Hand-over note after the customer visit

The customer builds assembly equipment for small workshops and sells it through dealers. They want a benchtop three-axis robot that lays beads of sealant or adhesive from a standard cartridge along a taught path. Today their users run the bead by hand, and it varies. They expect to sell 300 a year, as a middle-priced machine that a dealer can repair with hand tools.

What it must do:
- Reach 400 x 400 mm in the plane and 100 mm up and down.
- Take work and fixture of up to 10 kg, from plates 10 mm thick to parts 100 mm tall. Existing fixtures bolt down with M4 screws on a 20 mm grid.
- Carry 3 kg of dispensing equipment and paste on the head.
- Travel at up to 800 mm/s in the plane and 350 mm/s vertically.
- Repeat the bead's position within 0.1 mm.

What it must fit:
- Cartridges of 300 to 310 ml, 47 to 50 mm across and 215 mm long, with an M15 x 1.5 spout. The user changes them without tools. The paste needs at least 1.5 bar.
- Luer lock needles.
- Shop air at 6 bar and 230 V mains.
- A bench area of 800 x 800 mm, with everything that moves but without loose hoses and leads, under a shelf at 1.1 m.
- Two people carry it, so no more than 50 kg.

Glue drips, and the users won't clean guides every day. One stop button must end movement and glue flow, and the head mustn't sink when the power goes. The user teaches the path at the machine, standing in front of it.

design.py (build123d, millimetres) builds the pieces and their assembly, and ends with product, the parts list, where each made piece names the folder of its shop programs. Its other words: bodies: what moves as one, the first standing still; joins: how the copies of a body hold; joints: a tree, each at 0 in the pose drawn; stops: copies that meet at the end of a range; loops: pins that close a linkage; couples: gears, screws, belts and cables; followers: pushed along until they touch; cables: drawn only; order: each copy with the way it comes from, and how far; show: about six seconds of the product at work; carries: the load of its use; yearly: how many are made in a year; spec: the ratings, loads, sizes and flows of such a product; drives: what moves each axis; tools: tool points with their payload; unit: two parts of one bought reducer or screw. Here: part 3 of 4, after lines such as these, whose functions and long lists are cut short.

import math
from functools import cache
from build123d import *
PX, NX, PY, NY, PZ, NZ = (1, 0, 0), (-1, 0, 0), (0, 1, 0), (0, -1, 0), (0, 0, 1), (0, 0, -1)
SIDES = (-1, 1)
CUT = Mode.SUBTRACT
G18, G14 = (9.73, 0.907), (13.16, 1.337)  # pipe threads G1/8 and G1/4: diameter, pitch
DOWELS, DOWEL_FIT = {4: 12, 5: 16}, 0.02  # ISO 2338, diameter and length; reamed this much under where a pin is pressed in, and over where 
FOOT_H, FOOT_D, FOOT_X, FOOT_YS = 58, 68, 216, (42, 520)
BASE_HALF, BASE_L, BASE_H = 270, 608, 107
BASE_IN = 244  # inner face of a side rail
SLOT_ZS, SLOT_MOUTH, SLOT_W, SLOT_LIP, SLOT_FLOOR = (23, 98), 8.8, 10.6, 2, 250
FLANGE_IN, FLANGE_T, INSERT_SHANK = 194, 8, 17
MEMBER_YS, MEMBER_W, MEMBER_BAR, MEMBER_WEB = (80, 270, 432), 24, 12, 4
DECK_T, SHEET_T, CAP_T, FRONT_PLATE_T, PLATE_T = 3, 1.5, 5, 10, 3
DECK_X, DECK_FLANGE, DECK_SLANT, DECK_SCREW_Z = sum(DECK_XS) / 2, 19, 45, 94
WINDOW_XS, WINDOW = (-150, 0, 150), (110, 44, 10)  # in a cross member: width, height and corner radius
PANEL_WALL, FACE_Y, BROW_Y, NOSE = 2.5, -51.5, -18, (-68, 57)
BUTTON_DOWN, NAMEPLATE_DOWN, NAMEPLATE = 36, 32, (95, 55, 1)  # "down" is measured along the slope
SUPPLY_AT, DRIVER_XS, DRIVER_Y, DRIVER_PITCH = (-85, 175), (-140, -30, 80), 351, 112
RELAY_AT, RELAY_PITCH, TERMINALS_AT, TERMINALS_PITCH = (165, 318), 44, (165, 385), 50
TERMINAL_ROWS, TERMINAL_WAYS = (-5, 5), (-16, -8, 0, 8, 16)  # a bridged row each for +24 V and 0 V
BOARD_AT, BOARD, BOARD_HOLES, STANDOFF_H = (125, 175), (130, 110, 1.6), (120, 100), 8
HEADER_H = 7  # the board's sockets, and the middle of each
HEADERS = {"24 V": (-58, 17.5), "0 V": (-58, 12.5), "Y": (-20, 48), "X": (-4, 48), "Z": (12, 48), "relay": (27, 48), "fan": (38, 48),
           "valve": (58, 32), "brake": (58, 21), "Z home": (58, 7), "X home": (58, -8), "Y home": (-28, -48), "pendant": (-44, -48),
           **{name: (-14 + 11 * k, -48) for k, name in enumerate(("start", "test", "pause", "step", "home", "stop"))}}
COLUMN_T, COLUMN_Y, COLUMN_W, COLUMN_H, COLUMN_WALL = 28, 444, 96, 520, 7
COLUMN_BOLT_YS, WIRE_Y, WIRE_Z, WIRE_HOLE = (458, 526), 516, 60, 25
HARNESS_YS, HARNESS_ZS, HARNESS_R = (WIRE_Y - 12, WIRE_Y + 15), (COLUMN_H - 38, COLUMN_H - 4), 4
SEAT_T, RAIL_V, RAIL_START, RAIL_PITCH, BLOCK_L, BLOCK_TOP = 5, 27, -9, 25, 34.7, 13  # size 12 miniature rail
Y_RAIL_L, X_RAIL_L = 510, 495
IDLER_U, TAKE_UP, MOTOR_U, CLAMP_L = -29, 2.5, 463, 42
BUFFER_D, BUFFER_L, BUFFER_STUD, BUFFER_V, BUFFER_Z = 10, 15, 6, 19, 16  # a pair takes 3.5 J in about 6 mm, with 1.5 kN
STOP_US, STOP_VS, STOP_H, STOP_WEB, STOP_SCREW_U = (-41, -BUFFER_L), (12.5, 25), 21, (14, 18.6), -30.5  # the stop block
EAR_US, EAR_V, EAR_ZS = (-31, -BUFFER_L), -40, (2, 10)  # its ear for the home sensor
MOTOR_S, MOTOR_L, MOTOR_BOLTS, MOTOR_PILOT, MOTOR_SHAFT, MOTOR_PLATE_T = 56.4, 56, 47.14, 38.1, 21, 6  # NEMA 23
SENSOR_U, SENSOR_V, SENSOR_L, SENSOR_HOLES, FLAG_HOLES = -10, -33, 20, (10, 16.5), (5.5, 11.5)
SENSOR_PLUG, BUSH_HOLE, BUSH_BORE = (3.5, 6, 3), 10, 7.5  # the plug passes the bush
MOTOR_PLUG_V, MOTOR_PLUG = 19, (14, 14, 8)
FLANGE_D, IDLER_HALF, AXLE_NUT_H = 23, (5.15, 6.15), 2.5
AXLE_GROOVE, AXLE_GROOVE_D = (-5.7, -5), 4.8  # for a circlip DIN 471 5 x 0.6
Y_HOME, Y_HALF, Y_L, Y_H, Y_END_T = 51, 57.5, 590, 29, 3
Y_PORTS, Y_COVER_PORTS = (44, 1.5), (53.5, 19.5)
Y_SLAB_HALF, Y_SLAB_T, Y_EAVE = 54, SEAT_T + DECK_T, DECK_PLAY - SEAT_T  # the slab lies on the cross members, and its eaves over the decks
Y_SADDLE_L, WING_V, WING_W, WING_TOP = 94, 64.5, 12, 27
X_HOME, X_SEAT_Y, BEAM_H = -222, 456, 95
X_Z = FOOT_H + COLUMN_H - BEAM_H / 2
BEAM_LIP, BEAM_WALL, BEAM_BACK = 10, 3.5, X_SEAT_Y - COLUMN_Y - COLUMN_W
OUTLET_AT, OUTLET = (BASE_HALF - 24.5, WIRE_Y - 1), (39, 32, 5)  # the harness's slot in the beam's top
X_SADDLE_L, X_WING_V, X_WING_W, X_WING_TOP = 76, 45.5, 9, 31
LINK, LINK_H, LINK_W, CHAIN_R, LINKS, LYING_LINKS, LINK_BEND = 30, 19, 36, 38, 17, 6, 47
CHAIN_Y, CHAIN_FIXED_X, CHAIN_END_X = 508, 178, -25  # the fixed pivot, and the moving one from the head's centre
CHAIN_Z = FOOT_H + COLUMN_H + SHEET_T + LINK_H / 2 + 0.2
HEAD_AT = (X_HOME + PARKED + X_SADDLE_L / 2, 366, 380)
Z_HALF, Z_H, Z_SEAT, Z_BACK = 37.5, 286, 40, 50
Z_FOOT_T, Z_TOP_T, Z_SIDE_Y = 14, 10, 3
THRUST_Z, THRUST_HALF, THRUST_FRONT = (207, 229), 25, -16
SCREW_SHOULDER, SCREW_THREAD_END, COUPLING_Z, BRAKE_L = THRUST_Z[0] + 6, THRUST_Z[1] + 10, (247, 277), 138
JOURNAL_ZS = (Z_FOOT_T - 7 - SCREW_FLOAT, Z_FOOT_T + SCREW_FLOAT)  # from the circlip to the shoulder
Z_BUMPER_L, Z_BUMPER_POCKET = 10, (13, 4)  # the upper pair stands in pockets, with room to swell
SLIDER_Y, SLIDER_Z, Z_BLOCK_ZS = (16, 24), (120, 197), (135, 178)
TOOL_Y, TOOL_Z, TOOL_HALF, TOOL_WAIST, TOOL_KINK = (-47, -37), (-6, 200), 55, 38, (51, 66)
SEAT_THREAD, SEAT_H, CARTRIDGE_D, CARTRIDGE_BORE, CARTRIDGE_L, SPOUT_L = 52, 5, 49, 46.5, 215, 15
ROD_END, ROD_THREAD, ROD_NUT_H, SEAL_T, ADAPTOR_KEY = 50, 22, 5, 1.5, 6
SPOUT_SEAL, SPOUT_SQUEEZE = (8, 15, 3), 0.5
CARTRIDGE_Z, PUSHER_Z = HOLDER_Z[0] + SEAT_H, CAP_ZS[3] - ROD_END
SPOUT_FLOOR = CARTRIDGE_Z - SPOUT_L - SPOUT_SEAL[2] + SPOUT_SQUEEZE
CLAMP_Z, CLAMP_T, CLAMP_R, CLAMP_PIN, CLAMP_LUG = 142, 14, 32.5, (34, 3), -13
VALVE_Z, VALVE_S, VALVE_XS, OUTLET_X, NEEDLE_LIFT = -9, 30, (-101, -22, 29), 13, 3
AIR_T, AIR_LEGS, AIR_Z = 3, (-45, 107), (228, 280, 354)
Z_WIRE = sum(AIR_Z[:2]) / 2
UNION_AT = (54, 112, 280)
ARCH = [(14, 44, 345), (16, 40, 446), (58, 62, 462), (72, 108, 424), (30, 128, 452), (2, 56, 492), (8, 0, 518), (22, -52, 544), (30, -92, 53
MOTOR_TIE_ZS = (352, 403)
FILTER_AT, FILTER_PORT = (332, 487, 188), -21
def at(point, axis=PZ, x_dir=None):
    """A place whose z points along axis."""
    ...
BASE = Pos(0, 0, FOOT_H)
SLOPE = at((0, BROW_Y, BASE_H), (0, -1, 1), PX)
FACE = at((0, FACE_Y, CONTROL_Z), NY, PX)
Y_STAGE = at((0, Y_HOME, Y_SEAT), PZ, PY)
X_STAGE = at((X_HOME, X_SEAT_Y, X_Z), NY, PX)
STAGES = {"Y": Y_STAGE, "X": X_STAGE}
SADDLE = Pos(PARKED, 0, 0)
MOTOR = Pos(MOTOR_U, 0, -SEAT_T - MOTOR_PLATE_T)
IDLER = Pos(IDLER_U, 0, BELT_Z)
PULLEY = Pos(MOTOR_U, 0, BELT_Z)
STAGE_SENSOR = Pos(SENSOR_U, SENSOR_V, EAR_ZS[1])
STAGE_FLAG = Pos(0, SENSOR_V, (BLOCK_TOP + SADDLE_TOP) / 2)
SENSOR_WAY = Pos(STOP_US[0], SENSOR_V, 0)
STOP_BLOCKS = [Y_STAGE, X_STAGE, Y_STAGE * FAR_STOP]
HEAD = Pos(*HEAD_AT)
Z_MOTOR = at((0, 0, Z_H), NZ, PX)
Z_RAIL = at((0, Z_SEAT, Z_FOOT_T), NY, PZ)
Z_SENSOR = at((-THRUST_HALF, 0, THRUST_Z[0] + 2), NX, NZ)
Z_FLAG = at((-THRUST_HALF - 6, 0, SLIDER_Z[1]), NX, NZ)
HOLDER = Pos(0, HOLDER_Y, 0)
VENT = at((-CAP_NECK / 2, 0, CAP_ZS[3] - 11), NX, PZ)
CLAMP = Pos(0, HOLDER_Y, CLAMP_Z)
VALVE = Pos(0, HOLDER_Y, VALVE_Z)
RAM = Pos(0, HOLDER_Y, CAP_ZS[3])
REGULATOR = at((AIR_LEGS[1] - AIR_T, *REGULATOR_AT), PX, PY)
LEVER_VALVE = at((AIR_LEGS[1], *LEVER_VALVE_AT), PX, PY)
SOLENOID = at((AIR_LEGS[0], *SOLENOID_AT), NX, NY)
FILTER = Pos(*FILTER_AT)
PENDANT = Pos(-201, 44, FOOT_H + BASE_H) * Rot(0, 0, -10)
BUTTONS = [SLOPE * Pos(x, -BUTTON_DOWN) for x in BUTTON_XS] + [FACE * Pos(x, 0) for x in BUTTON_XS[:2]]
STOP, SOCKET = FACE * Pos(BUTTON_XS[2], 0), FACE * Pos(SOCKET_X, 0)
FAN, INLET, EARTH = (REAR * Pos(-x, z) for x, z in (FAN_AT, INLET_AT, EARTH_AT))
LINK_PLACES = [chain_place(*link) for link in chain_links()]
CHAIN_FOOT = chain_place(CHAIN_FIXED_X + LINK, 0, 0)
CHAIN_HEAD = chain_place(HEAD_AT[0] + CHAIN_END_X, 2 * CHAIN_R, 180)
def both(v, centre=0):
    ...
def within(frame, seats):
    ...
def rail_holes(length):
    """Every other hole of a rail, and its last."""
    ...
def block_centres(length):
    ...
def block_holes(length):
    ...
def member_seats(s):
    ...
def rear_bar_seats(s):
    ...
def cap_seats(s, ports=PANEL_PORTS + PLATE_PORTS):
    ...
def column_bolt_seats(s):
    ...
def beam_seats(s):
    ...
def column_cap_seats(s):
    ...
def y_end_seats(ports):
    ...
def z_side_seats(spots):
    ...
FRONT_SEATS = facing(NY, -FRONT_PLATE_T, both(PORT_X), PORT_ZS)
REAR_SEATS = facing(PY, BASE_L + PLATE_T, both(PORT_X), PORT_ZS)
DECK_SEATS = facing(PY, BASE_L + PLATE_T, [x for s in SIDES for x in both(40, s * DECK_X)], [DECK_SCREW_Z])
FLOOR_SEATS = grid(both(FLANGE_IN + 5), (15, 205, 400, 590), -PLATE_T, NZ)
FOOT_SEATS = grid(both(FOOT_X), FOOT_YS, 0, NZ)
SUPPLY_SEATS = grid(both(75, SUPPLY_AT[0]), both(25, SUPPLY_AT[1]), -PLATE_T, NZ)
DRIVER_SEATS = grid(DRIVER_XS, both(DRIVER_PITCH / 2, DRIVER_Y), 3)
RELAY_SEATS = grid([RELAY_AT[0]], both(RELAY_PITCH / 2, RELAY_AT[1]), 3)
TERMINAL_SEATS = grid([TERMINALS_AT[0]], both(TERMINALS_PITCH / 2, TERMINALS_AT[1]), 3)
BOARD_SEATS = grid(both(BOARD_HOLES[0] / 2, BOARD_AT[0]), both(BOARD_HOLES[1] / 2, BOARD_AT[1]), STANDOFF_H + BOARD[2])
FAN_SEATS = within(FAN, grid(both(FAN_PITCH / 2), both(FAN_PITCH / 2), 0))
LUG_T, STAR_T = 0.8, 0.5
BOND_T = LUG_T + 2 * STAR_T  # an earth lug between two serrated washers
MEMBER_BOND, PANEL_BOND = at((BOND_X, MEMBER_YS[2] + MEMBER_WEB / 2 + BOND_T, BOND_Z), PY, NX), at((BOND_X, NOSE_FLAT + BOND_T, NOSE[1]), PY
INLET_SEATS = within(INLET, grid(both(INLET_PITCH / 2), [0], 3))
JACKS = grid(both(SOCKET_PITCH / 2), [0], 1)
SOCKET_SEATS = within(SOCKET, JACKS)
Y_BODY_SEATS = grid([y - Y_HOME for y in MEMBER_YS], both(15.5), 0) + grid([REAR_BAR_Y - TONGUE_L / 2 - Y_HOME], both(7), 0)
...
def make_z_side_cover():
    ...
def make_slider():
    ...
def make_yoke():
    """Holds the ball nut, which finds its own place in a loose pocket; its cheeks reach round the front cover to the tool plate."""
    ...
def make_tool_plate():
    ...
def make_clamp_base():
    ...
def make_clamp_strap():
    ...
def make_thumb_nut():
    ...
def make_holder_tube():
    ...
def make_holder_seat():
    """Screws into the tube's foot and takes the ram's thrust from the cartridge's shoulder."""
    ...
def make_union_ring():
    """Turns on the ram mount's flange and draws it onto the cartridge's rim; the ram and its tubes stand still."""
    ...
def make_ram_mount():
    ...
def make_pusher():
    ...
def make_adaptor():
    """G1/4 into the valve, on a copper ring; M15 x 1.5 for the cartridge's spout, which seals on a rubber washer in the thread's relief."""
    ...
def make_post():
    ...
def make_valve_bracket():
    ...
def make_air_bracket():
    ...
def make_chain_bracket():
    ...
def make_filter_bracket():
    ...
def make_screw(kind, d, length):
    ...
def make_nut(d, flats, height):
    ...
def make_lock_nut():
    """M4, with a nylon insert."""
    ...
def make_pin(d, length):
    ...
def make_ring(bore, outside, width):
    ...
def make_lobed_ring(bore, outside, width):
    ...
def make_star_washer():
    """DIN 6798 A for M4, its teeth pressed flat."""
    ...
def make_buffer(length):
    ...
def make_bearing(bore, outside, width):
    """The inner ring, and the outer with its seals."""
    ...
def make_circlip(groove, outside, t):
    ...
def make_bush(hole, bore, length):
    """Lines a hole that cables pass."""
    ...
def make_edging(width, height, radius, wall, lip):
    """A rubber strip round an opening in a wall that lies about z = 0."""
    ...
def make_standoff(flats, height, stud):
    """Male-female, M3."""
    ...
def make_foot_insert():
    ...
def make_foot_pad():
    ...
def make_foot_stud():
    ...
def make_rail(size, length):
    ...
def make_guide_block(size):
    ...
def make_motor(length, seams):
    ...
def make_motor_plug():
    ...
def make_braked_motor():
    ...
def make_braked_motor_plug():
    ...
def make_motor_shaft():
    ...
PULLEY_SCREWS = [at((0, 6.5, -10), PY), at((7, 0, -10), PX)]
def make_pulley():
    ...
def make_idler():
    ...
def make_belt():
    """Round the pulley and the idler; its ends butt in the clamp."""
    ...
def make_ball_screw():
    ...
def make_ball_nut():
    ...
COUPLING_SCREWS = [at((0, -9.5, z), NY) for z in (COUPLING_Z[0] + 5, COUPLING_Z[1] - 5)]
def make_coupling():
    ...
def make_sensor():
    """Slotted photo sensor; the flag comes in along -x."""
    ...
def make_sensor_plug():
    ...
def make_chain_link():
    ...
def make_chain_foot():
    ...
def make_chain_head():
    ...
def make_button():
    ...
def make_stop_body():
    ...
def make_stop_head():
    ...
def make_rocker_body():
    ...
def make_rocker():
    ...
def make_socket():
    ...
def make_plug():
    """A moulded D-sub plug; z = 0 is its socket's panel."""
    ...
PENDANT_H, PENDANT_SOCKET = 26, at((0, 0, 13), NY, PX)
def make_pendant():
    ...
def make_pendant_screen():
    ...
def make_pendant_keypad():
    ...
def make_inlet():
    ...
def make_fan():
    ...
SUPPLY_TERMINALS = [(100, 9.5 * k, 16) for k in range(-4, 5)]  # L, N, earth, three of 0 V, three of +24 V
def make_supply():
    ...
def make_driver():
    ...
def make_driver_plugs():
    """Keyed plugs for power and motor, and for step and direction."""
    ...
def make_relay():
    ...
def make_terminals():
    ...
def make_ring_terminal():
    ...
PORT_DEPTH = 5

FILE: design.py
ELBOWS = {"M5": (5, 8, 10, 11, 16, 4), "G1/8": (G18[0], 12, 13, 15, 19, 6), "G1/4": (G14[0], 15, 15, 15, 20, 6)}  # thread, hexagon, body, rise, reach, tube


def ports(places, d=G18[0], deep=PORT_DEPTH + 1, way=0):
    rod(d, (-deep, 0), places, CUT)
    if way:
        rod(3, (-way, 0), places, CUT)


def make_elbow(size):
    thread, flats, d, rise, reach, tube = ELBOWS[size]
    leg = at((0, 0, rise), PX)
    with BuildPart() as elbow:
        rod(thread, (-min(PORT_DEPTH, 0.7 * thread), 0))
        hexagon(flats, (0, 4))
        rod(0.8 * d, (4, rise + 0.4 * d))
        turned([(0, 0), (0.35 * d, 0), (0.35 * d, 0.3 * reach), (d / 2, 0.45 * reach), (d / 2, reach - 3), (0.35 * d, reach - 3), (0.35 * d, reach - 1.5), (0.47 * d, reach - 1.5), (0.47 * d, reach), (0, reach)], leg)
        rod(0.4 * thread, (-PORT_DEPTH, rise + 1), mode=CUT)
        rod(tube - 1.5, (0, reach), [leg], CUT)
        rod(tube + 0.1, (reach - 9, reach), [leg], CUT)
    return elbow.part


FITTING_L = 16


def make_fitting(tube):
    with BuildPart() as fitting:
        rod(G18[0], (-PORT_DEPTH, 0))
        hexagon(12, (0, 11))
        rod(8.5, (11, FITTING_L))
        rod(11.5, (FITTING_L - 2, FITTING_L))
        rod(tube - 1.5, (-PORT_DEPTH, FITTING_L), mode=CUT)
        rod(tube + 0.1, (FITTING_L - 10, FITTING_L), mode=CUT)
    return fitting.part


def make_tie():
    with BuildPart() as tie:
        rod(17.6, both(1.8))
        block((7, 12), both(2.5), both(2.5))
        rod(15.6, both(3), mode=CUT)
    return tie.part


def make_motor_tie():
    """Round the Z motor and the leads and tubes behind it."""
    half, cut = MOTOR_S / 2, MOTOR_S / 2 - 9.5
    with BuildPart() as tie:
        with BuildSketch():
            loop = outline(symmetric([(cut, -half), (half, -cut), (half, half + 14), (cut, half + 24)]))
            offset(loop, 1)
            patch((half, half + 6), both(2.5, half + 10))
            add(loop, mode=CUT)
        extrude(amount=1.8, both=True)
    return tie.part


def make_silencer():
    with BuildPart() as silencer:
        rod(G18[0], (-PORT_DEPTH, 0))
        hexagon(12, (0, 4))
        turned([(0, 4), (5, 4), (4, 18), (0, 18)])
    return silencer.part


UNION_PORTS = [at((0, 0, -16), NZ), at((-6.5, 0, 16)), at((6.5, 0, 16))]


def make_union():
    with BuildPart() as union:
        rod(12.5, (-17, 0), UNION_PORTS)
        block(both(6.5), both(5), (-3, 6))
        rod(6.1, (-14, 0), UNION_PORTS, CUT)
        block(both(8), both(2), (-2.5, 2.5), CUT)
    return union.part

def knob():
    rod(28, (0, 9))
    with BuildSketch(Plane.XY.offset(9)) as grip:
        Circle(13)
        with PolarLocations(14, 10):
            Circle(1.8, mode=CUT)
    extrude(grip.sketch, 27)


REGULATOR_PORTS = [at((0, -17, -16), NY), at((0, 17, -16), PY), at((-17, 0, -16), NX, PY)]  # in, out, gauge
FILTER_PORTS = [at((0, -20, FILTER_PORT), NY, NZ), at((0, 20, FILTER_PORT), PY, NZ), at((20, 0, FILTER_PORT), PX, PY)]


def make_regulator():
    with BuildPart() as body:
        with BuildSketch():
            RectangleRounded(34, 34, 7)
        extrude(amount=-33)
        knob()
        ports(REGULATOR_PORTS, way=18)
    return body.part


def make_filter_body():
    with BuildPart() as body:
        rod(38, (-44, 0))
        rod(24, (-10, 0), FILTER_PORTS)
        knob()
        rod(32, (-44, -36), mode=CUT)
        rod(8, (-36, -29), mode=CUT)
        ports(FILTER_PORTS[:2], G14[0], way=21)
        ports(FILTER_PORTS[2:], way=21)
    return body.part


def make_filter_bowl():
    with BuildPart() as bowl:
        turned([(13.5, -36), (16, -36), (16, -90, 5), (4, -93), (4, -101), (0, -101), (0, -90), (13.5, -88)])
    return bowl.part


def make_filter_element():
    with BuildPart() as element:
        turned([(0, -30), (4, -30), (4, -36), (12.5, -36), (12.5, -50), (8, -50), (8, -62), (12, -64), (0, -64)])
    return element.part


def make_gauge():
    with BuildPart() as gauge:
        rod(G18[0], (-PORT_DEPTH, 0))
        hexagon(12, (0, 10))
        turned([(0, 10), (19.5, 10, 2), (19.5, 30), (20.5, 30), (20.5, 36), (17.5, 36), (17.5, 33), (0, 33)])
        rod(4, (33, 35))
        with Locations(Pos(0, 0, 34.7) * Rot(0, 0, 50) * Pos(-4, 0)):
            Box(21, 1, 0.6)
    return gauge.part


def make_dial():
    with BuildPart() as dial:
        with BuildSketch(Plane.XY.offset(33)):
            Circle(17.5)
            Circle(2, mode=CUT)
        extrude(amount=1)
        with PolarLocations(14.5, 11, -45, 297), Locations((0, 0, 34)):
            Box(3.5, 0.6, 1, mode=CUT)
    return dial.part


SLIDE_VALVE_L, SLEEVE_L, SLEEVE_STROKE = 38, 25, 5


def make_slide_valve():
    with BuildPart() as body:
        rod(G14[0], (-PORT_DEPTH, 0))
        rod(14, (0, SLEEVE_L + SLEEVE_STROKE))
        hexagon(17, (SLEEVE_L + SLEEVE_STROKE, SLIDE_VALVE_L))
        ports([Pos(0, 0, SLIDE_VALVE_L)], G14[0])
        rod(6, (-PORT_DEPTH, SLIDE_VALVE_L), mode=CUT)
    return body.part


def make_slide_valve_sleeve():
    """Drawn open. Slid outward, it shuts the supply and vents the machine."""
    with BuildPart() as sleeve:
        turned([(7, 0), (11.5, 0), (12.5, 1), (12.5, 7), (11.5, 8), (11.5, 17), (10.5, 17), (10.5, SLEEVE_L), (7, SLEEVE_L)])
        hexagon(22, (17, SLEEVE_L - 1))
        rod(14.04, (0, SLEEVE_L), mode=CUT)
    return sleeve.part


def spool_ports(half, z, outlets, exhaust, way):
    """A, B, then supply and the two exhausts of a 5/2 valve; the outlets face way along x."""
    return [at((way * half, y, z), (way, 0, 0)) for y in outlets] + [at((-way * half, y, z), (-way, 0, 0)) for y in (0, *both(exhaust))]


LEVER_PORTS, SOLENOID_PORTS = spool_ports(17.5, 11, both(9.5), 17.5, -1), spool_ports(13.5, 9, both(9.5), 16, 1)


def spool_valve(half, length, thick, mouths, seats):
    with BuildPart() as body:
        block(both(half), both(length), (0, thick))
        ports(mouths, way=half)
        rod(5, (2 - length, length - 2), [at((0, 0, thick / 2), PY)], CUT)
        clearance(seats, 3, thick)
    return body.part


def make_lever_valve():
    return spool_valve(17.5, 23.5, 22, LEVER_PORTS, LEVER_VALVE_SEATS)


def make_lever_head():
    with BuildPart() as head:
        block(both(16), (23.5, 50.5), (0, 22))
        turned([(0, 22), (10, 22), (6, 32), (4.5, 34), (7, 40), (8, 76, 7), (0, 78)], Pos(0, 37))
    return head.part


def make_lever_cap():
    with BuildPart() as cap:
        block(both(17), (-30.5, -23.5), (0, 22))
    return cap.part


def make_solenoid_valve():
    return spool_valve(13.5, 30, 18, SOLENOID_PORTS, SOLENOID_SEATS)


def make_solenoid_coil():
    with BuildPart() as coil:
        block(both(11), (30, 42), (0, 18))
        block(both(11), (42, 68), (0, 18))
        rod(10, (68, 75), [at((0, 0, 9), PY)])
    return coil.part


def make_solenoid_plug():
    with BuildPart() as plug:
        block((-24, -11), (42, 68), (0, 18))
    return plug.part


RAM_L, RAM_CAP, RAM_NOSE = 284, 18, 22
RAM_PORTS = [at((0, -17.5, z), NY, way) for z, way in ((RAM_CAP / 2, PZ), (RAM_L - RAM_CAP / 2, PX))]


def make_ram_barrel():
    rear = RAM_L - RAM_CAP
    with BuildPart() as barrel:
        turned([(6.05, -RAM_NOSE), (13, -RAM_NOSE), (13, 0), (18.5, 0), (18.5, RAM_CAP), (17, RAM_CAP), (17, rear), (18.5, rear), (18.5, RAM_L), (11, RAM_L), (11, RAM_L + 21),
                (0, RAM_L + 21), (0, rear), (16, rear), (16, rear - 218), (6.05, rear - 218)])
        for s in SIDES:
            block((s * 8, s * 12), both(12), (RAM_L, RAM_L + 21), CUT)
        rod(8, (-9, 9), [at((0, 0, RAM_L + 11), PX)], CUT)
        rod(15, (0, 2), RAM_PORTS, CUT)
        ports(RAM_PORTS, way=7)
        for zs in ((RAM_CAP / 2, rear - 217), (rear - 1, RAM_L - RAM_CAP / 2)):
            rod(2.5, zs, [Pos(0, -11)], CUT)
    return barrel.part


def make_ram_rod():
    top = RAM_L - RAM_CAP
    with BuildPart() as piston:
        rod(31.9, (top - 18, top))
        rod(12, (ROD_THREAD - ROD_END, top))
        rod(10, (-ROD_END, ROD_THREAD - ROD_END))
    return piston.part


def make_cartridge():
    r, bore, low = CARTRIDGE_D / 2, CARTRIDGE_BORE / 2, CARTRIDGE_Z
    with BuildPart() as tube:
        turned([(4, low - SPOUT_L), (7.5, low - SPOUT_L), (7.5, low), (r, low), (r, low + CARTRIDGE_L), (bore, low + CARTRIDGE_L), (bore, low + 2), (4, low + 2)])
    return tube.part


def make_cartridge_piston():
    with BuildPart() as piston:
        rod(CARTRIDGE_BORE - 0.06, (PUSHER_Z - 2, PUSHER_Z + 18))
        rod(CARTRIDGE_BORE - 2.5, (PUSHER_Z, PUSHER_Z + 18), mode=CUT)
    return piston.part


ALONG_VALVE = at((0, 0, 0), PX)
NEEDLE_SEAT, NEEDLE_PISTON, VALVE_CHAMBER = 7, (-81, -73), (-88, -54)  # the piston stays between the two air ports
VALVE_PORTS = [at((x, -VALVE_S / 2, z), NY, way) for x, z, way in ((-86, 3, (1, 0, 1.4)), (-57, -7, (-1, 0, 1.8)))]


def valve_bar(left, right, seam):
    """A chamfered square bar with the seam of its end plate."""
    with BuildPart() as bar:
        block((left, right), both(VALVE_S / 2), both(VALVE_S / 2))
        chamfer(edges().filter_by(Axis.X), 1)
        with BuildSketch(Plane.YZ.offset(seam)):
            Rectangle(VALVE_S, VALVE_S)
            RectangleRounded(VALVE_S - 0.8, VALVE_S - 0.8, 2, mode=CUT)
        extrude(amount=0.4, mode=CUT)
    return bar.part


def make_valve_block():
    half, (_, left, right) = VALVE_S / 2, VALVE_XS
    outlet = Pos(OUTLET_X, 0, -half)
    with BuildPart() as body:
        add(valve_bar(left, right, right - 5))
        screws = [at((right, y, z), PX) for y, z in ((-11, 6), (6, 11), (11, -6), (-6, -11))]
        rod(6, (-1.5, 0), screws, CUT)
        rod(5.2, (-1.5, -0.2), screws)
        rod(2.5, (-1.4, 0), screws, CUT)
        hexagon(12, (-6, 0), outlet)
        turned([(0, -6), (4, -6), (4, -9), (5.5, -9), (5.5, -13), (5, -13), (5, -21), (4, -22), (0, -22)], outlet)  # Luer lock
        ports([Pos(0, 0, half)], G14[0], 8.5)
        rod(6, (0, half), mode=CUT)
        rod(9, (-8, NEEDLE_SEAT), [ALONG_VALVE], CUT)
        rod(5.04, (left, 0), [ALONG_VALVE], CUT)
        rod(3, (0, OUTLET_X + 1.5), [ALONG_VALVE], CUT)
        rod(3, (-22, half), [outlet], CUT)
    return body.part


def make_valve_actuator():
    half, (left, right, _) = VALVE_S / 2, VALVE_XS
    with BuildPart() as body:
        add(valve_bar(left, right, left + 7))
        block((-50, right - 2), (-7, half), (-half - 11, -half + 1))
        with BuildSketch(Plane.XZ):  # the window that lets leakage out
            patch((-40, -26), both(8.5), 2)
        extrude(amount=half, both=True, mode=CUT)
        rod(5.1, (left, right), [ALONG_VALVE], CUT)
        rod(20, VALVE_CHAMBER, [ALONG_VALVE], CUT)
        rod(8, (left, left + 11), [ALONG_VALVE], CUT)
        ports(VALVE_PORTS, 5, 4, 9)
        clearance(within(VALVE.inverse(), VALVE_SEATS), 4, VALVE_S - 4.2, sunk=4.2)
    return body.part


def make_valve_adjuster():
    left = VALVE_XS[0]
    with BuildPart() as thimble:
        turned([(0, left - 27), (2, left - 26), (2, left - 23), (6, left - 23), (6, left - 18), (5.5, left - 18), (5.5, left), (4, left), (4, left + 10), (0, left + 10)], ALONG_VALVE)
        rod(5, (left, NEEDLE_PISTON[0] - NEEDLE_LIFT), [ALONG_VALVE])  # its spindle stops the piston
    return thimble.part


def make_valve_needle():
    with BuildPart() as needle:
        rod(5, (NEEDLE_PISTON[0], NEEDLE_SEAT), [ALONG_VALVE])
        rod(19.94, NEEDLE_PISTON, [ALONG_VALVE])
        rod(10, (-35, -30), [ALONG_VALVE])
    return needle.part


def make_swing_bolt():
    """DIN 444, M4; the shank points to -y."""
    with BuildPart() as bolt:
        rod(8, both(2.2))
        rod(4, (0, 30), [at((0, 0, 0), NY)])
        rod(4.1, both(3), mode=CUT)
    return bolt.part


# ---- Every set of screws: kind, size, length, the body it belongs to, and its seats in the product.
def stage_screws(axis, moving, rail_length, saddle_length):
    stage = STAGES[axis]
    saddle = stage * SADDLE
    return {
        f"{axis} rails": ("Socket screw", 3, 8, "frame", within(stage, rail_holes(rail_length))),
        f"{axis} motor": ("Socket screw", 4, 10, "frame", within(stage * MOTOR, MOTOR_SEATS)),
        f"{axis} motor plate": ("Sunk screw", 4, 10, "frame", within(stage, MOTOR_PLATE_SEATS)),
        f"{axis} pulley": ("Set screw", 3, 3, f"{axis} pulley", within(stage * PULLEY, PULLEY_SCREWS)),
        f"{axis} stop": ("Socket screw", 5, 16, "frame", within(stage, STOP_SEATS)),
        f"{axis} jack": ("Set screw", 3, 12, "frame", [stage * JACK_SEAT]),
        f"{axis} sensor": ("Button screw", 3, 8, "frame", within(stage * STAGE_SENSOR, SENSOR_SEATS)),
        f"{axis} blocks": ("Socket screw", 3, 6, moving, within(saddle, block_holes(saddle_length))),
        f"{axis} belt block": ("Sunk screw", 3, 16, moving, within(saddle, BELT_BLOCK_SEATS)),
        f"{axis} belt clamp": ("Set screw", 4, 6, moving, within(saddle, BELT_CLAMP_SEATS)),
        f"{axis} flag": ("Button screw", 3, 5, moving, within(saddle * STAGE_FLAG, FLAG_SEATS)),
    }


def either_side(seats):
    return within(BASE, seats(-1) + seats(1))


HANDS = {"left": -1, "right": 1}
SCREWS = {
    "members": ("Socket screw", 5, 20, "frame", either_side(member_seats) + either_side(rear_bar_seats)),
    "front plate": ("Socket screw", 5, 20, "frame", within(BASE, FRONT_SEATS)),
    "rear panel": ("Button screw", 5, 12, "frame", within(BASE, REAR_SEATS)),
    "decks": ("Button screw", 4, 35, "frame", within(BASE, DECK_SEATS)),
    "end caps": ("Sunk screw", 3, 10, "frame", either_side(cap_seats)),
    "floor": ("Button screw", 4, 10, "frame", within(BASE, FLOOR_SEATS)),
    "supply": ("Button screw", 4, 6, "frame", within(BASE, SUPPLY_SEATS)),
    "electrics": ("Pan screw", 3, 6, "frame", within(BASE, DRIVER_SEATS + RELAY_SEATS + TERMINAL_SEATS + BOARD_SEATS)),
    "fan": ("Button screw", 4, 35, "frame", within(BASE, FAN_SEATS)),
    "inlet": ("Sunk screw", 3, 6, "frame", within(BASE, INLET_SEATS)),
    "earth": ("Pan screw", 4, 16, "frame", [BASE * EARTH]),
    "frame earth": ("Pan screw", 4, 8, "frame", [BASE * MEMBER_BOND]),
    "panel earth": ("Pan screw", 4, 8, "frame", [BASE * PANEL_BOND]),
    **{f"{side} column": ("Socket screw", 6, 35, "frame", within(BASE, column_bolt_seats(s))) for side, s in HANDS.items()},
    **{f"beam {side}": ("Socket screw", 5, 35, "frame", within(BASE, beam_seats(s))) for side, s in HANDS.items()},
    "beam sheets": ("Button screw", 3, 5, "frame", TOP_SKIN_SEATS + BOTTOM_SKIN_SEATS),
    "column caps": ("Pan screw", 3, 10, "frame", either_side(column_cap_seats)),
    "cover blocks": ("Socket screw", 4, 12, "frame", [X_STAGE * b * s for b in COVER_BLOCKS for s in COVER_BLOCK_SEATS]),
    "beam cover": ("Pan screw", 4, 10, "frame", [X_STAGE * b * s for b in COVER_BLOCKS for s in COVER_SEATS]),
    "Y body": ("Sunk screw", 4, 16, "frame", within(Y_STAGE, Y_BODY_SEATS)),
    "Y ends": ("Pan screw", 3, 10, "frame", within(Y_STAGE, y_end_seats(Y_PORTS))),
    "Y cover": ("Pan screw", 3, 10, "frame", within(Y_STAGE, y_end_seats(Y_COVER_PORTS))),
    "table": ("Socket screw", 4, 14, "table", within(Y_STAGE * SADDLE, TABLE_SEATS)),
    **stage_screws("Y", "table", Y_RAIL_L, Y_SADDLE_L),
    **stage_screws("X", "carriage", X_RAIL_L, X_SADDLE_L),
    "far stop": ("Socket screw", 5, 16, "frame", within(STOP_BLOCKS[2], STOP_SEATS)),
    "hatch": ("Button screw", 3, 5, "frame", within(X_STAGE, HATCH_SEATS)),
    "chain foot": ("Button screw", 3, 8, "frame", within(CHAIN_FOOT, CHAIN_FOOT_SEATS)),
    "chain head": ("Button screw", 3, 8, "chain head", within(CHAIN_HEAD, CHAIN_HEAD_SEATS)),
    "chain bracket": ("Button screw", 3, 8, "carriage", within(HEAD, BRACKET_SEATS)),
    "carriage plate": ("Socket screw", 5, 12, "carriage", within(HEAD, CARRIAGE_SEATS)),
    "Z unit": ("Socket screw", 5, 12, "carriage", within(HEAD, Z_UNIT_SEATS)),
    "Z foot": ("Socket screw", 4, 16, "carriage", within(HEAD, Z_FOOT_SEATS)),
    "Z top": ("Socket screw", 4, 16, "carriage", within(HEAD, Z_TOP_SEATS)),
    "thrust block": ("Socket screw", 5, 16, "carriage", within(HEAD, THRUST_SEATS)),
    "retainer": ("Socket screw", 3, 12, "carriage", within(HEAD, RETAINER_SEATS)),
    "Z rail": ("Socket screw", 3, 12, "carriage", within(HEAD * Z_RAIL, Z_RAIL_SEATS)),
    "Z motor": ("Socket screw", 4, 12, "carriage", within(HEAD * Z_MOTOR, MOTOR_SEATS)),
    "coupling": ("Set screw", 4, 6, "Z screw", within(HEAD, COUPLING_SCREWS)),
    "Z sensor": ("Button screw", 3, 8, "carriage", within(HEAD * Z_SENSOR, SENSOR_SEATS)),
    "Z sides": ("Button screw", 3, 6, "carriage", within(HEAD, z_side_seats(Z_SIDE_FOOT + Z_SIDE_TOP + Z_SIDE_BACK))),
    "Z cover": ("Button screw", 3, 8, "carriage", within(HEAD, Z_COVER_FOOT + Z_COVER_TOP)),
    "air bracket": ("Socket screw", 4, 10, "carriage", within(HEAD, AIR_BRACKET_SEATS)),
    "lever valve": ("Pan screw", 3, 25, "carriage", within(HEAD * LEVER_VALVE, LEVER_VALVE_SEATS)),
    "solenoid": ("Pan screw", 3, 22, "carriage", within(HEAD * SOLENOID, SOLENOID_SEATS)),
    "Z blocks": ("Socket screw", 3, 8, "slide", within(HEAD, Z_BLOCK_SEATS)),
    "yoke": ("Socket screw", 5, 35, "slide", within(HEAD, YOKE_SEATS)),
    "ball nut": ("Socket screw", 4, 16, "slide", within(HEAD, NUT_SEATS)),
    "Z flag": ("Button screw", 3, 5, "slide", within(HEAD * Z_FLAG, FLAG_SEATS)),
    "tool plate": ("Socket screw", 4, 16, "slide", within(HEAD, TOOL_SEATS)),
    "clamp": ("Socket screw", 5, 16, "slide", within(HEAD, CLAMP_SEATS)),
    "clamp pins": ("Button screw", 4, 20, "slide", within(HEAD * CLAMP, PIN_SEATS)),
    "posts": ("Socket screw", 4, 35, "slide", within(HEAD, POST_SEATS)),
    "valve": ("Socket screw", 4, 35, "slide", within(HEAD, VALVE_SEATS)),
    "filter bracket": ("Socket screw", 4, 10, "frame", within(FILTER, FILTER_SEATS)),
}
# Every set of dowels: size, the body it belongs to, the piece that holds it, and its places in the product.
PINS = {
    **{f"{side} column": (5, "frame", f"{side.title()} side rail-1", within(BASE, column_dowels(s))) for side, s in HANDS.items()},
    "beam": (5, "frame", "Beam-1", either_side(beam_dowels)),
    "rear bar": (4, "frame", "Rear bar-1", either_side(rear_bar_dowel)),
    "table": (4, "table", "Y saddle-1", within(Y_STAGE * SADDLE, TABLE_DOWELS)),
    "carriage plate": (4, "carriage", "X saddle-1", within(HEAD, CARRIAGE_DOWELS)),
    "Z unit": (4, "carriage", "Carriage plate-1", within(HEAD, Z_UNIT_DOWELS)),
    "Z base": (4, "carriage", "Z base-1", within(HEAD, Z_BASE_DOWELS)),
}


def screw_name(entry):
    return "{} M{}x{}".format(*entry[:3])


def screws(kind, d, length):
    return [seat * make_screw(kind, d, length) for entry in SCREWS.values() if entry[:3] == (kind, d, length) for seat in entry[4]]


def dowel_name(d):
    return f"Dowel {d}x{DOWELS[d]}"


def dowels(d):
    return copies_at([place * Pos(0, 0, -DOWELS[d] / 2) for entry in PINS.values() if entry[0] == d for place in entry[3]], make_pin(d, DOWELS[d]))


def copies_at(places, piece):
    return [place * piece for place in places]


def staged(*places):
    """These places on the Y stage, then on the X stage."""
    return [stage * place for stage in STAGES.values() for place in places]


def guide_places(stage, length):
    return [stage * SADDLE * Pos(u, v) for v in both(RAIL_V) for u in block_centres(length)]


FLIP = Rot(180, 0, 0)
BUFFERS = [stop * seat for stop in STOP_BLOCKS for seat in BUFFER_SEATS] + within(X_STAGE, X_FAR_BUFFERS)
SENSORS = staged(STAGE_SENSOR) + [HEAD * Z_SENSOR]
THRUST_BEARINGS = [HEAD * Pos(0, 0, SCREW_SHOULDER + z) for z in (0, 8)]
GAUGES = [HEAD * REGULATOR * REGULATOR_PORTS[2], FILTER * FILTER_PORTS[2]]
FITTINGS = within(HEAD * REGULATOR, REGULATOR_PORTS[:2]) + within(HEAD * LEVER_VALVE, LEVER_PORTS[:3]) + within(HEAD * SOLENOID, SOLENOID_PORTS[2::-1])
SILENCERS = within(HEAD * LEVER_VALVE, LEVER_PORTS[3:]) + within(HEAD * SOLENOID, SOLENOID_PORTS[3:])
SLIDE_VALVE = FILTER * FILTER_PORTS[0]
SUPPLY_ELBOWS = [SLIDE_VALVE * Pos(0, 0, SLIDE_VALVE_L), FILTER * FILTER_PORTS[1]]
RAM_ELBOWS, VALVE_ELBOWS = within(HEAD * RAM, RAM_PORTS), within(HEAD * VALVE, VALVE_PORTS)
PLUGS = [BASE * SOCKET, PENDANT * PENDANT_SOCKET]
UNION = HEAD * at(UNION_AT, NY, PZ)
TIES = [HEAD * at((Vector(ARCH[k]) + Vector(ARCH[k + 1])) / 2, Vector(ARCH[k + 1]) - Vector(ARCH[k])) for k in (5, 6, 8, 9, 10)]
COIL = at((402, 418, 56), (3, 0, 4), (4, -0.8, -3))
COIL_TIE = COIL * at((-77, 0, 0.5), PY, NX)
EARTH_STUD = BASE * EARTH * Pos(0, 0, -PLATE_T) * FLIP  # the incoming earth lies under a nut of its own
STUD_NUTS = (BOND_T, BOND_T + 3.2 + 3 * LUG_T + STAR_T)
STUD_LUGS = [(STAR_T, 180), *[(BOND_T + 3.2 + k * LUG_T, turn) for k, turn in enumerate((270, 180, 0))]]  # height and turn
LUGS = [EARTH_STUD * Pos(0, 0, z) * Rot(0, 0, turn) for z, turn in STUD_LUGS] + [BASE * seat * Pos(0, 0, -STAR_T - LUG_T) * Rot(0, 0, turn) for seat, turn in ((MEMBER_BOND, 180), (PANEL_BOND, 270))]
STARS = [EARTH_STUD * Pos(0, 0, z - STAR_T) for z in (STAR_T, *STUD_NUTS)] + [BASE * seat * Pos(0, 0, -z) for seat in (MEMBER_BOND, PANEL_BOND) for z in (BOND_T, STAR_T)]
THUMB_NUT = HEAD * CLAMP * at((CLAMP_PIN[0], CLAMP_LUG, 0), NY)

if __name__ == "__main__":
    thrust_inner, thrust_outer = make_bearing(10, 26, 8)
    floating_inner, floating_outer = make_bearing(8, 22, 7)
    assembly = Compound(children=[
        BASE * make_left_side_rail(),  # Left side rail-1
        BASE * make_right_side_rail(),  # Right side rail-1
        *copies_at([BASE * at((s * BASE_HALF, 0, z), PY, (0, 0, s)) for s in SIDES for z in SLOT_ZS], make_slot_strip()),  # Slot strip
        *copies_at([BASE * Pos(0, y) for y in MEMBER_YS], make_cross_member()),  # Cross member
        *copies_at([BASE * at((x, y, sum(SLOT_ZS) / 2), NY, PX) for y in MEMBER_YS for x in WINDOW_XS], make_edging(*WINDOW, MEMBER_WEB, 3)),  # Window edging
        BASE * make_rear_bar(),  # Rear bar-1
        BASE * make_front_plate(),  # Front plate-1
        BASE * make_front_panel(),  # Front panel-1
        BASE * make_left_end_cap(),  # Left end cap-1
        BASE * make_right_end_cap(),  # Right end cap-1
        BASE * SLOPE * Pos(0, -NAMEPLATE_DOWN) * make_nameplate(),  # Nameplate-1
        *copies_at([BASE * Pos(s * DECK_X, 0) for s in SIDES], make_deck()),  # Deck
        BASE * make_floor(),  # Floor-1
        BASE * make_rear_panel(),  # Rear panel-1
        *copies_at([BASE * Pos(s.position) * Pos(0, 0, FLANGE_T) for s in FOOT_SEATS], make_foot_insert()),  # Foot insert
        *copies_at([BASE * Pos(s.position) for s in FOOT_SEATS], make_foot_pad()),  # Foot pad
        *copies_at([BASE * Pos(s.position) for s in FOOT_SEATS], make_foot_stud()),  # Foot stud
        *copies_at(within(BASE, FOOT_SEATS), make_nut(12, 18, 10.8)),  # Foot nut
        *copies_at(within(BASE, BUTTONS), make_button()),  # Push button
        *copies_at([BASE * b * Pos(0, 0, -PANEL_WALL) * FLIP for b in BUTTONS], make_nut(19, 22, 3)),  # Button nut
        BASE * STOP * make_stop_body(),  # Stop body-1
        BASE * STOP * make_stop_head(),  # Stop head-1
        BASE * STOP * Pos(0, 0, -PANEL_WALL) * FLIP * make_nut(16, 19, 4),  # Stop nut-1
        BASE * FACE * make_rocker_body(),  # Power switch-1
        BASE * FACE * make_rocker(),  # Power rocker-1
        BASE * SOCKET * make_socket(),  # Pendant socket-1
        *copies_at([plug * jack for plug in PLUGS for jack in JACKS], make_standoff(5, 5, 7)),  # Jack post
        *copies_at([BASE * s * Pos(0, 0, -1 - PANEL_WALL) * FLIP for s in SOCKET_SEATS] + [CHAIN_HEAD * s * Pos(0, 0, -AIR_T - 2) * FLIP for s in CHAIN_HEAD_SEATS], make_nut(3, 5.5, 2.4)),  # Nut M3
        *copies_at(PLUGS, make_plug()),  # Pendant plug
        PENDANT * make_pendant(),  # Pendant case-1
        PENDANT * make_pendant_screen(),  # Pendant screen-1
        PENDANT * make_pendant_keypad(),  # Pendant keypad-1
        BASE * INLET * make_inlet(),  # Mains inlet-1
        BASE * FAN * Pos(0, 0, -PLATE_T) * make_fan(),  # Fan-1
        *copies_at(LUGS, make_ring_terminal()),  # Earth lug
        *copies_at(STARS, make_star_washer()),  # Serrated washer
        *copies_at([EARTH_STUD * Pos(0, 0, z) for z in STUD_NUTS], make_nut(4, 7, 3.2)),  # Nut M4
        *copies_at([BASE * s * Pos(0, 0, -PLATE_T - 25) * FLIP for s in FAN_SEATS] + [HEAD * CLAMP * s * Pos(0, 0, -CLAMP_T) * FLIP for s in PIN_SEATS], make_lock_nut()),  # Lock nut M4
        BASE * Pos(*SUPPLY_AT) * make_supply(),  # Power supply-1
        *copies_at([BASE * Pos(x, DRIVER_Y) for x in DRIVER_XS], make_driver()),  # Stepper driver
        *copies_at([BASE * Pos(x, DRIVER_Y) for x in DRIVER_XS], make_driver_plugs()),  # Driver plugs
        BASE * Pos(*RELAY_AT) * make_relay(),  # Stop relay-1
        BASE * Pos(*TERMINALS_AT) * make_terminals(),  # Terminal block-1
        *copies_at([BASE * s * Pos(0, 0, -STANDOFF_H - BOARD[2]) for s in BOARD_SEATS], make_standoff(5.5, STANDOFF_H, 4)),  # Standoff
        BASE * Pos(*BOARD_AT, STANDOFF_H) * make_motion_board(),  # Motion board-1
        BASE * make_left_column(),  # Left column-1
        BASE * make_right_column(),  # Right column-1
        *copies_at([BASE * Pos(0, 0, 2 * COLUMN_H + SHEET_T) * Rot(0, 180, 0), BASE], make_column_cap()),  # Column cap
        X_STAGE * make_beam(),  # Beam-1

        make_beam_top_sheet(),  # Beam top sheet-1
        make_beam_bottom_sheet(),  # Beam bottom sheet-1
        X_STAGE * make_motor_hatch(),  # Motor hatch-1
        Pos(*OUTLET_AT, X_Z + (BEAM_H - BEAM_WALL + SHEET_T) / 2) * make_edging(*OUTLET, BEAM_WALL + SHEET_T, 2),  # Beam edging-1
        BASE * at((BASE_HALF + COLUMN_WALL / 2, sum(HARNESS_YS) / 2, sum(HARNESS_ZS) / 2), PX, PY) * make_edging(*[b - a for a, b in (HARNESS_YS, HARNESS_ZS)], HARNESS_R, COLUMN_WALL, 0),  # Column edging-1
        X_STAGE * make_beam_cover(),  # Beam cover-1
        *copies_at(within(X_STAGE, COVER_BLOCKS), make_cover_block()),  # Cover block
        Y_STAGE * make_y_body(),  # Y body-1
        Y_STAGE * make_y_cover(),  # Y cover-1
        *copies_at([Y_STAGE, Y_STAGE * Pos(Y_L - 2 * Y_HOME, 0) * Rot(0, 0, 180)], make_y_end_plate()),  # Y end plate
        *copies_at([Y_STAGE * Pos(RAIL_START, v) for v in both(RAIL_V)], make_rail(12, Y_RAIL_L)),  # Y rail
        *copies_at([X_STAGE * Pos(RAIL_START, v) for v in both(RAIL_V)], make_rail(12, X_RAIL_L)),  # X rail
        *copies_at(guide_places(Y_STAGE, Y_SADDLE_L), make_guide_block(12)),  # Y guide block
        *copies_at(guide_places(X_STAGE, X_SADDLE_L), make_guide_block(12)),  # X guide block
        *copies_at(staged(MOTOR), make_motor_plate()),  # Motor plate
        *copies_at(staged(MOTOR), make_motor(MOTOR_L, (10, 42))),  # Stage motor
        *copies_at(staged(MOTOR), make_motor_shaft()),  # Stage motor shaft
        *copies_at(staged(MOTOR), make_motor_plug()),  # Stage motor plug
        *copies_at(staged(PULLEY), make_pulley()),  # Pulley
        *copies_at(staged(Pos()), make_belt()),  # Belt
        *copies_at(STOP_BLOCKS, make_stop_block()),  # Stop block
        *copies_at(BUFFERS, make_buffer(BUFFER_L)),  # Buffer
        *copies_at(staged(IDLER), make_idler_axle()),  # Idler axle
        *copies_at(staged(Pos(IDLER_U, 0, STOP_WEB[1])), make_nut(5, 8, AXLE_NUT_H)),  # Axle nut
        *copies_at(staged(IDLER), make_idler()),  # Idler
        *copies_at(staged(IDLER * Pos(0, 0, AXLE_GROOVE[1])), make_ring(5, 7.6, 10)),  # Idler bearing
        *copies_at(staged(IDLER * Pos(0, 0, AXLE_GROOVE[1] - 0.6)), make_circlip(AXLE_GROOVE_D, 7.4, 0.6)),  # Idler circlip
        *copies_at(staged(SENSOR_WAY) + [HEAD * at((0, Z_BACK + AIR_T, Z_WIRE), PY)], make_bush(BUSH_HOLE, BUSH_BORE, Y_SLAB_T)),  # Cable bush
        BASE * at((BASE_IN, WIRE_Y, WIRE_Z), NX) * make_bush(WIRE_HOLE, WIRE_HOLE - 2.4, BASE_HALF + COLUMN_WALL - BASE_IN),  # Harness bush-1
        *copies_at(SENSORS, make_sensor()),  # Home sensor
        *copies_at(SENSORS, make_sensor_plug()),  # Sensor plug
        *copies_at(staged(SADDLE * STAGE_FLAG) + [HEAD * Z_FLAG], make_flag()),  # Flag
        *copies_at(staged(SADDLE), make_belt_block()),  # Belt block
        *copies_at(staged(SADDLE), make_belt_keeper()),  # Belt keeper
        Y_STAGE * SADDLE * make_y_saddle(),  # Y saddle-1
        Y_STAGE * SADDLE * make_table(),  # Table-1
        X_STAGE * SADDLE * make_x_saddle(),  # X saddle-1
        CHAIN_FOOT * make_chain_foot(),  # Chain foot-1
        *copies_at(LINK_PLACES, make_chain_link()),  # Chain link
        CHAIN_HEAD * make_chain_head(),  # Chain head-1
        HEAD * make_chain_bracket(),  # Chain bracket-1
        HEAD * make_carriage_plate(),  # Carriage plate-1
        HEAD * make_z_base(),  # Z base-1
        HEAD * make_z_foot(),  # Z foot-1
        HEAD * make_z_top(),  # Z top-1
        HEAD * make_thrust_block(),  # Thrust block-1
        HEAD * make_bearing_retainer(),  # Bearing retainer-1
        HEAD * make_coupling_guard(),  # Coupling guard-1
        HEAD * make_z_cover(),  # Z cover-1
        *copies_at([HEAD * Pos(-2 * Z_HALF - SHEET_T, 0), HEAD], make_z_side_cover()),  # Z side cover
        HEAD * Z_RAIL * make_rail(15, THRUST_Z[0] - Z_FOOT_T),  # Z rail-1
        *copies_at([HEAD * Z_RAIL * Pos(z - Z_FOOT_T, 0) for z in Z_BLOCK_ZS], make_guide_block(15)),  # Z guide block
        HEAD * Z_MOTOR * make_braked_motor(),  # Z motor-1
        HEAD * Z_MOTOR * make_motor_shaft(),  # Z motor shaft-1
        HEAD * Z_MOTOR * make_braked_motor_plug(),  # Z motor plug-1
        HEAD * make_coupling(),  # Coupling-1
        HEAD * make_ball_screw(),  # Ball screw-1
        HEAD * make_ball_nut(),  # Ball nut-1
        *copies_at(THRUST_BEARINGS, thrust_inner),  # Thrust bearing inner
        *copies_at(THRUST_BEARINGS, thrust_outer),  # Thrust bearing outer
        HEAD * Pos(0, 0, THRUST_Z[1]) * make_nut(10, 14, 8),  # Bearing lock nut-1
        HEAD * Pos(0, 0, Z_FOOT_T - 7) * floating_inner,  # Floating bearing inner-1
        HEAD * Pos(0, 0, Z_FOOT_T - 7) * floating_outer,  # Floating bearing outer-1
        HEAD * Pos(0, 0, JOURNAL_ZS[0] - 0.8) * make_circlip(7.6, 11.5, 0.8),  # Screw circlip-1
        *copies_at(within(HEAD, UPPER_BUMPERS + LOWER_BUMPERS), make_buffer(Z_BUMPER_L)),  # Z bumper
        HEAD * make_slider(),  # Slider-1
        HEAD * make_yoke(),  # Yoke-1
        HEAD * make_tool_plate(),  # Tool plate-1
        HEAD * CLAMP * make_clamp_base(),  # Clamp base-1
        HEAD * CLAMP * make_clamp_strap(),  # Clamp strap-1
        HEAD * CLAMP * Pos(*CLAMP_PIN) * make_swing_bolt(),  # Swing bolt-1
        THUMB_NUT * make_thumb_nut(),  # Thumb nut-1
        HEAD * HOLDER * make_holder_tube(),  # Holder tube-1
        HEAD * HOLDER * make_holder_seat(),  # Holder seat-1
        HEAD * HOLDER * make_union_ring(),  # Union ring-1
        HEAD * HOLDER * make_ram_mount(),  # Ram mount-1
        HEAD * HOLDER * make_cartridge(),  # Cartridge-1
        HEAD * HOLDER * make_cartridge_piston(),  # Cartridge piston-1
        HEAD * HOLDER * make_pusher(),  # Pusher-1
        HEAD * HOLDER * Pos(0, 0, PUSHER_Z + ROD_THREAD - ROD_NUT_H) * make_nut(10, 16, ROD_NUT_H),  # Rod nut-1
        HEAD * RAM * make_ram_barrel(),  # Ram barrel-1
        HEAD * RAM * make_ram_rod(),  # Ram rod-1
        HEAD * HOLDER * make_adaptor(),  # Adaptor-1
        HEAD * HOLDER * Pos(0, 0, SPOUT_FLOOR) * make_ring(*SPOUT_SEAL),  # Spout seal-1
        HEAD * VALVE * Pos(0, 0, VALVE_S / 2) * make_ring(13.5, 17, SEAL_T),  # Adaptor seal-1
        *copies_at([HEAD * at((s.position.X, TOOL_Y[0], s.position.Z), NY) for s in POST_SEATS], make_post()),  # Post
        HEAD * make_valve_bracket(),  # Valve bracket-1
        HEAD * VALVE * make_valve_block(),  # Valve block-1
        HEAD * VALVE * make_valve_actuator(),  # Valve actuator-1
        HEAD * VALVE * make_valve_adjuster(),  # Valve adjuster-1
        HEAD * VALVE * make_valve_needle(),  # Valve needle-1
        *copies_at(VALVE_ELBOWS, make_elbow("M5")),  # Valve elbow
        HEAD * HOLDER * VENT * make_elbow("M5"),  # Vent elbow-1
        *copies_at(RAM_ELBOWS, make_elbow("G1/8")),  # Ram elbow
        HEAD * make_air_bracket(),  # Air bracket-1
        HEAD * REGULATOR * make_regulator(),  # Regulator-1
        HEAD * REGULATOR * Pos(0, 0, AIR_T) * make_ring(28, 37, 6),  # Regulator ring-1
        HEAD * LEVER_VALVE * make_lever_valve(),  # Lever valve-1
        HEAD * LEVER_VALVE * make_lever_head(),  # Lever valve head-1
        HEAD * LEVER_VALVE * make_lever_cap(),  # Lever valve cap-1
        HEAD * SOLENOID * make_solenoid_valve(),  # Solenoid valve-1
        HEAD * SOLENOID * make_solenoid_coil(),  # Solenoid coil-1
        HEAD * SOLENOID * make_solenoid_plug(),  # Solenoid plug-1
        *copies_at(FITTINGS[:6], make_fitting(6)),  # Air fitting
        *copies_at(FITTINGS[6:], make_fitting(4)),  # Small air fitting
        *copies_at(TIES + [COIL_TIE], make_tie()),  # Cable tie
        *copies_at([HEAD * Pos(0, 0, z) for z in MOTOR_TIE_ZS], make_motor_tie()),  # Motor tie
        *copies_at(SILENCERS, make_silencer()),  # Silencer
        *copies_at(GAUGES, make_gauge()),  # Gauge
        *copies_at(GAUGES, make_dial()),  # Gauge dial
        UNION * make_union(),  # Air union-1
        FILTER * make_filter_bracket(),  # Filter bracket-1
        FILTER * make_filter_body(),  # Filter body-1
        FILTER * make_filter_bowl(),  # Filter bowl-1
        FILTER * make_filter_element(),  # Filter element-1
        FILTER * Pos(0, 0, AIR_T) * make_lobed_ring(28, 36, 6),  # Filter ring-1
        SLIDE_VALVE * make_slide_valve(),  # Slide valve-1
        SLIDE_VALVE * make_slide_valve_sleeve(),  # Slide valve sleeve-1
        *copies_at(SUPPLY_ELBOWS, make_elbow("G1/4")),  # Supply elbow
        *dowels(4),  # Dowel 4x12
        *dowels(5),  # Dowel 5x16
        *screws("Button screw", 3, 5),  # Button screw M3x5
        *screws("Button screw", 3, 6),  # Button screw M3x6
        *screws("Button screw", 3, 8),  # Button screw M3x8
        *screws("Button screw", 4, 6),  # Button screw M4x6
        *screws("Button screw", 4, 10),  # Button screw M4x10
        *screws("Button screw", 4, 20),  # Button screw M4x20
        *screws("Button screw", 4, 35),  # Button screw M4x35
        *screws("Button screw", 5, 12),  # Button screw M5x12
        *screws("Pan screw", 3, 6),  # Pan screw M3x6
        *screws("Pan screw", 3, 10),  # Pan screw M3x10
        *screws("Pan screw", 3, 22),  # Pan screw M3x22
        *screws("Pan screw", 3, 25),  # Pan screw M3x25
        *screws("Pan screw", 4, 8),  # Pan screw M4x8
        *screws("Pan screw", 4, 10),  # Pan screw M4x10
        *screws("Pan screw", 4, 16),  # Pan screw M4x16
        *screws("Set screw", 3, 3),  # Set screw M3x3
        *screws("Set screw", 3, 12),  # Set screw M3x12
        *screws("Set screw", 4, 6),  # Set screw M4x6
        *screws("Socket screw", 3, 6),  # Socket screw M3x6
        *screws("Socket screw", 3, 8),  # Socket screw M3x8
        *screws("Socket screw", 3, 12),  # Socket screw M3x12
        *screws("Socket screw", 4, 10),  # Socket screw M4x10
        *screws("Socket screw", 4, 12),  # Socket screw M4x12
        *screws("Socket screw", 4, 14),  # Socket screw M4x14
        *screws("Socket screw", 4, 16),  # Socket screw M4x16
        *screws("Socket screw", 4, 35),  # Socket screw M4x35
        *screws("Socket screw", 5, 12),  # Socket screw M5x12
        *screws("Socket screw", 5, 16),  # Socket screw M5x16
        *screws("Socket screw", 5, 20),  # Socket screw M5x20
        *screws("Socket screw", 5, 35),  # Socket screw M5x35
        *screws("Socket screw", 6, 35),  # Socket screw M6x35
        *screws("Sunk screw", 3, 6),  # Sunk screw M3x6
        *screws("Sunk screw", 3, 10),  # Sunk screw M3x10
        *screws("Sunk screw", 3, 16),  # Sunk screw M3x16
        *screws("Sunk screw", 4, 10),  # Sunk screw M4x10
        *screws("Sunk screw", 4, 16),  # Sunk screw M4x16
    ])


# ---- Cables and air tubes. Those inside the base, the column and the beam
def on(body, frame, *points):
    return [(body, (frame * Pos(*p)).position) for p in points]


def inside(*points):
    return on("frame", BASE, *points)


def run(corners, radius=math.inf):
    """Points and directions along straight lines, their corners rounded to radius or as far as their neighbours allow."""
    legs = [b[1] - a[1] for a, b in zip(corners, corners[1:])]
    ways = [leg.normalized() for leg in legs]
    room = [leg.length / (2 - (k in (0, len(legs) - 1))) for k, leg in enumerate(legs)]
    points = [(*corners[0], ways[0])]
    for k, (body, corner) in enumerate(corners[1:-1]):
        reach = min(radius * math.tan(math.radians(ways[k].get_angle(ways[k + 1])) / 2 + 1e-6), room[k], room[k + 1])
        points += [(body, corner - ways[k] * reach, ways[k]), (body, corner + ways[k + 1] * reach, ways[k + 1])]
    points.append((*corners[-1], ways[-1]))
    return [a for a, b in zip(points, points[1:]) if (b[1] - a[1]).length > 1] + points[-1:]


def cable(d, finish, points):
    return {"d": d, "finish": finish, "through": [[body, [round(c, 2) for c in point], [round(c, 3) + 0 for c in way]] for body, point, way in points]}


def wire(d, colour, *points):
    return cable(d, f"{colour} plastic", run(inside(*points), 3.6 * d))


def header(name, height):
    """The way up from one of the motion board's sockets."""
    x, y = (a + b for a, b in zip(BOARD_AT, HEADERS[name]))
    return (x, y, STANDOFF_H + BOARD[2] + HEADER_H), (x, y, height)


def rearward(name, height):
    """From a socket through the right window of the middle cross member."""
    foot, top = header(name, height)
    return foot, top, (top[0], MEMBER_YS[1] + 24, height)


def forward(name, height, x=None):
    """From a socket through a window of the front cross member."""
    foot, top = header(name, height)
    return [foot, top] + ([(top[0], 56, height)] if x is None else [(x, 104, height), (x, 56, height)])


def supply_terminal(k, height):
    x, y, z = SUPPLY_TERMINALS[k]
    return (SUPPLY_AT[0] + x, SUPPLY_AT[1] + y, z), (SUPPLY_AT[0] + x, SUPPLY_AT[1] + y, height)


def driver_plug(axis, pole, height):
    x, y = DRIVER_XS["YXZ".index(axis)] + 40.5, DRIVER_Y + {"supply": -38, "motor": -20, "signals": 29}[pole]
    return (x, y, height), (x, y, 22)


def terminal(row, way, height):
    """The way down into the terminal block; row 0 is +24 V and row 1 is 0 V."""
    x, y = TERMINALS_AT[0] + TERMINAL_ROWS[row], TERMINALS_AT[1] + TERMINAL_WAYS[way]
    return (x, y, height), (x, y, 12)


def driver_supply(axis, way, row, height):
    plug = [(x, y + 6 * row - 3, z) for x, y, z in driver_plug(axis, "supply", height)]
    return wire(2, ("red", "black")[row], *terminal(row, way, height)[::-1], *plug)


def to_the_sensor(stage, depth):
    """Up through the bush and into a home sensor's plug."""
    way, z = SENSOR_WAY.position, EAR_ZS[1] + SENSOR_PLUG[2] / 2
    return on("frame", stage, (way.X, way.Y, -depth), (way.X, way.Y, z), (SENSOR_U - SENSOR_L - SENSOR_PLUG[0], way.Y, z))


def motor_plug(stage, lead):
    """The straight length before a stage motor's plug, and the lead's end in it."""
    return [spot(BASE.inverse() * stage * MOTOR * Pos(MOTOR_PLUG[0] / 2 + u, MOTOR_PLUG_V, -MOTOR_L - MOTOR_PLUG[2] / 2)) for u in (lead, 0)]


def lug(n, lead):
    """A wire's end in a ring terminal, and the straight length before it."""
    return [spot(BASE.inverse() * LUGS[n] * Pos(0, 14 + y, 1.75)) for y in (0, lead)]


def up_the_column(lane, x, y, z):
    """From the rear cross member's right window into the column, and up it to z."""
    rise = WIRE_Z + (4 if x < COLUMN_LANES[1] else -4)
    return [(lane[0], MEMBER_YS[2] - 24, lane[1]), (lane[0], MEMBER_YS[2] + 24, lane[1]), (lane[0], y, rise), (x, y, rise), (x, y, z)]


def along_the_chain(d, corners, y, lane):
    """Over the X motor, out of the beam's top and through every link of the drag chain."""
    mouth = [(BASE_HALF - 14, y, HARNESS_TOP), (CHAIN_FIXED_X + 50, CHAIN_Y + lane, CHAIN_Z - FOOT_H), (CHAIN_FIXED_X + LINK / 2, CHAIN_Y + lane, CHAIN_Z - FOOT_H)]
    links = [(f"link {k + 1}" if k >= LYING_LINKS else "frame", (place * Pos(LINK / 2, -lane)).position, place.x_axis.direction) for k, place in enumerate(LINK_PLACES)]
    return run(inside(*corners, *mouth), 3.6 * d) + links


def off_the_chain(d, lane, *points):
    return run(on("carriage", HEAD, (CHAIN_END_X + LINK / 2, CHAIN_Y - HEAD_AT[1] + lane, CHAIN_TOP), *points), 3.6 * d)


def to_the_head(d, start, window, y, lane, turn_x, *points):
    way = along_the_chain(d, [*start, *up_the_column(window, COLUMN_LANES[1], y, HARNESS_TOP)], y, lane)
    return cable(d, "black plastic", way + off_the_chain(d, lane, (turn_x, CHAIN_Y - HEAD_AT[1] + lane, CHAIN_TOP), *points))


def mouth(body, place, depth, lead):
    """A tube's end in a fitting whose z points out, and the straight length before it."""
    return on(body, place, (0, 0, -depth), (0, 0, lead))


def in_fitting(n, lead=22):
    return mouth("carriage", FITTINGS[n] * Pos(0, 0, FITTING_L), 9, lead)


def in_elbow(body, place, size, lead=22):
    return mouth(body, place * at((ELBOWS[size][4], 0, ELBOWS[size][3]), PX), 8, lead)


def in_union(n, lead=20):
    return mouth("carriage", UNION * UNION_PORTS[n], 12, lead)


def tube(d, *corners):
    return cable(d, "clear", run([corner for part in corners for corner in part]))
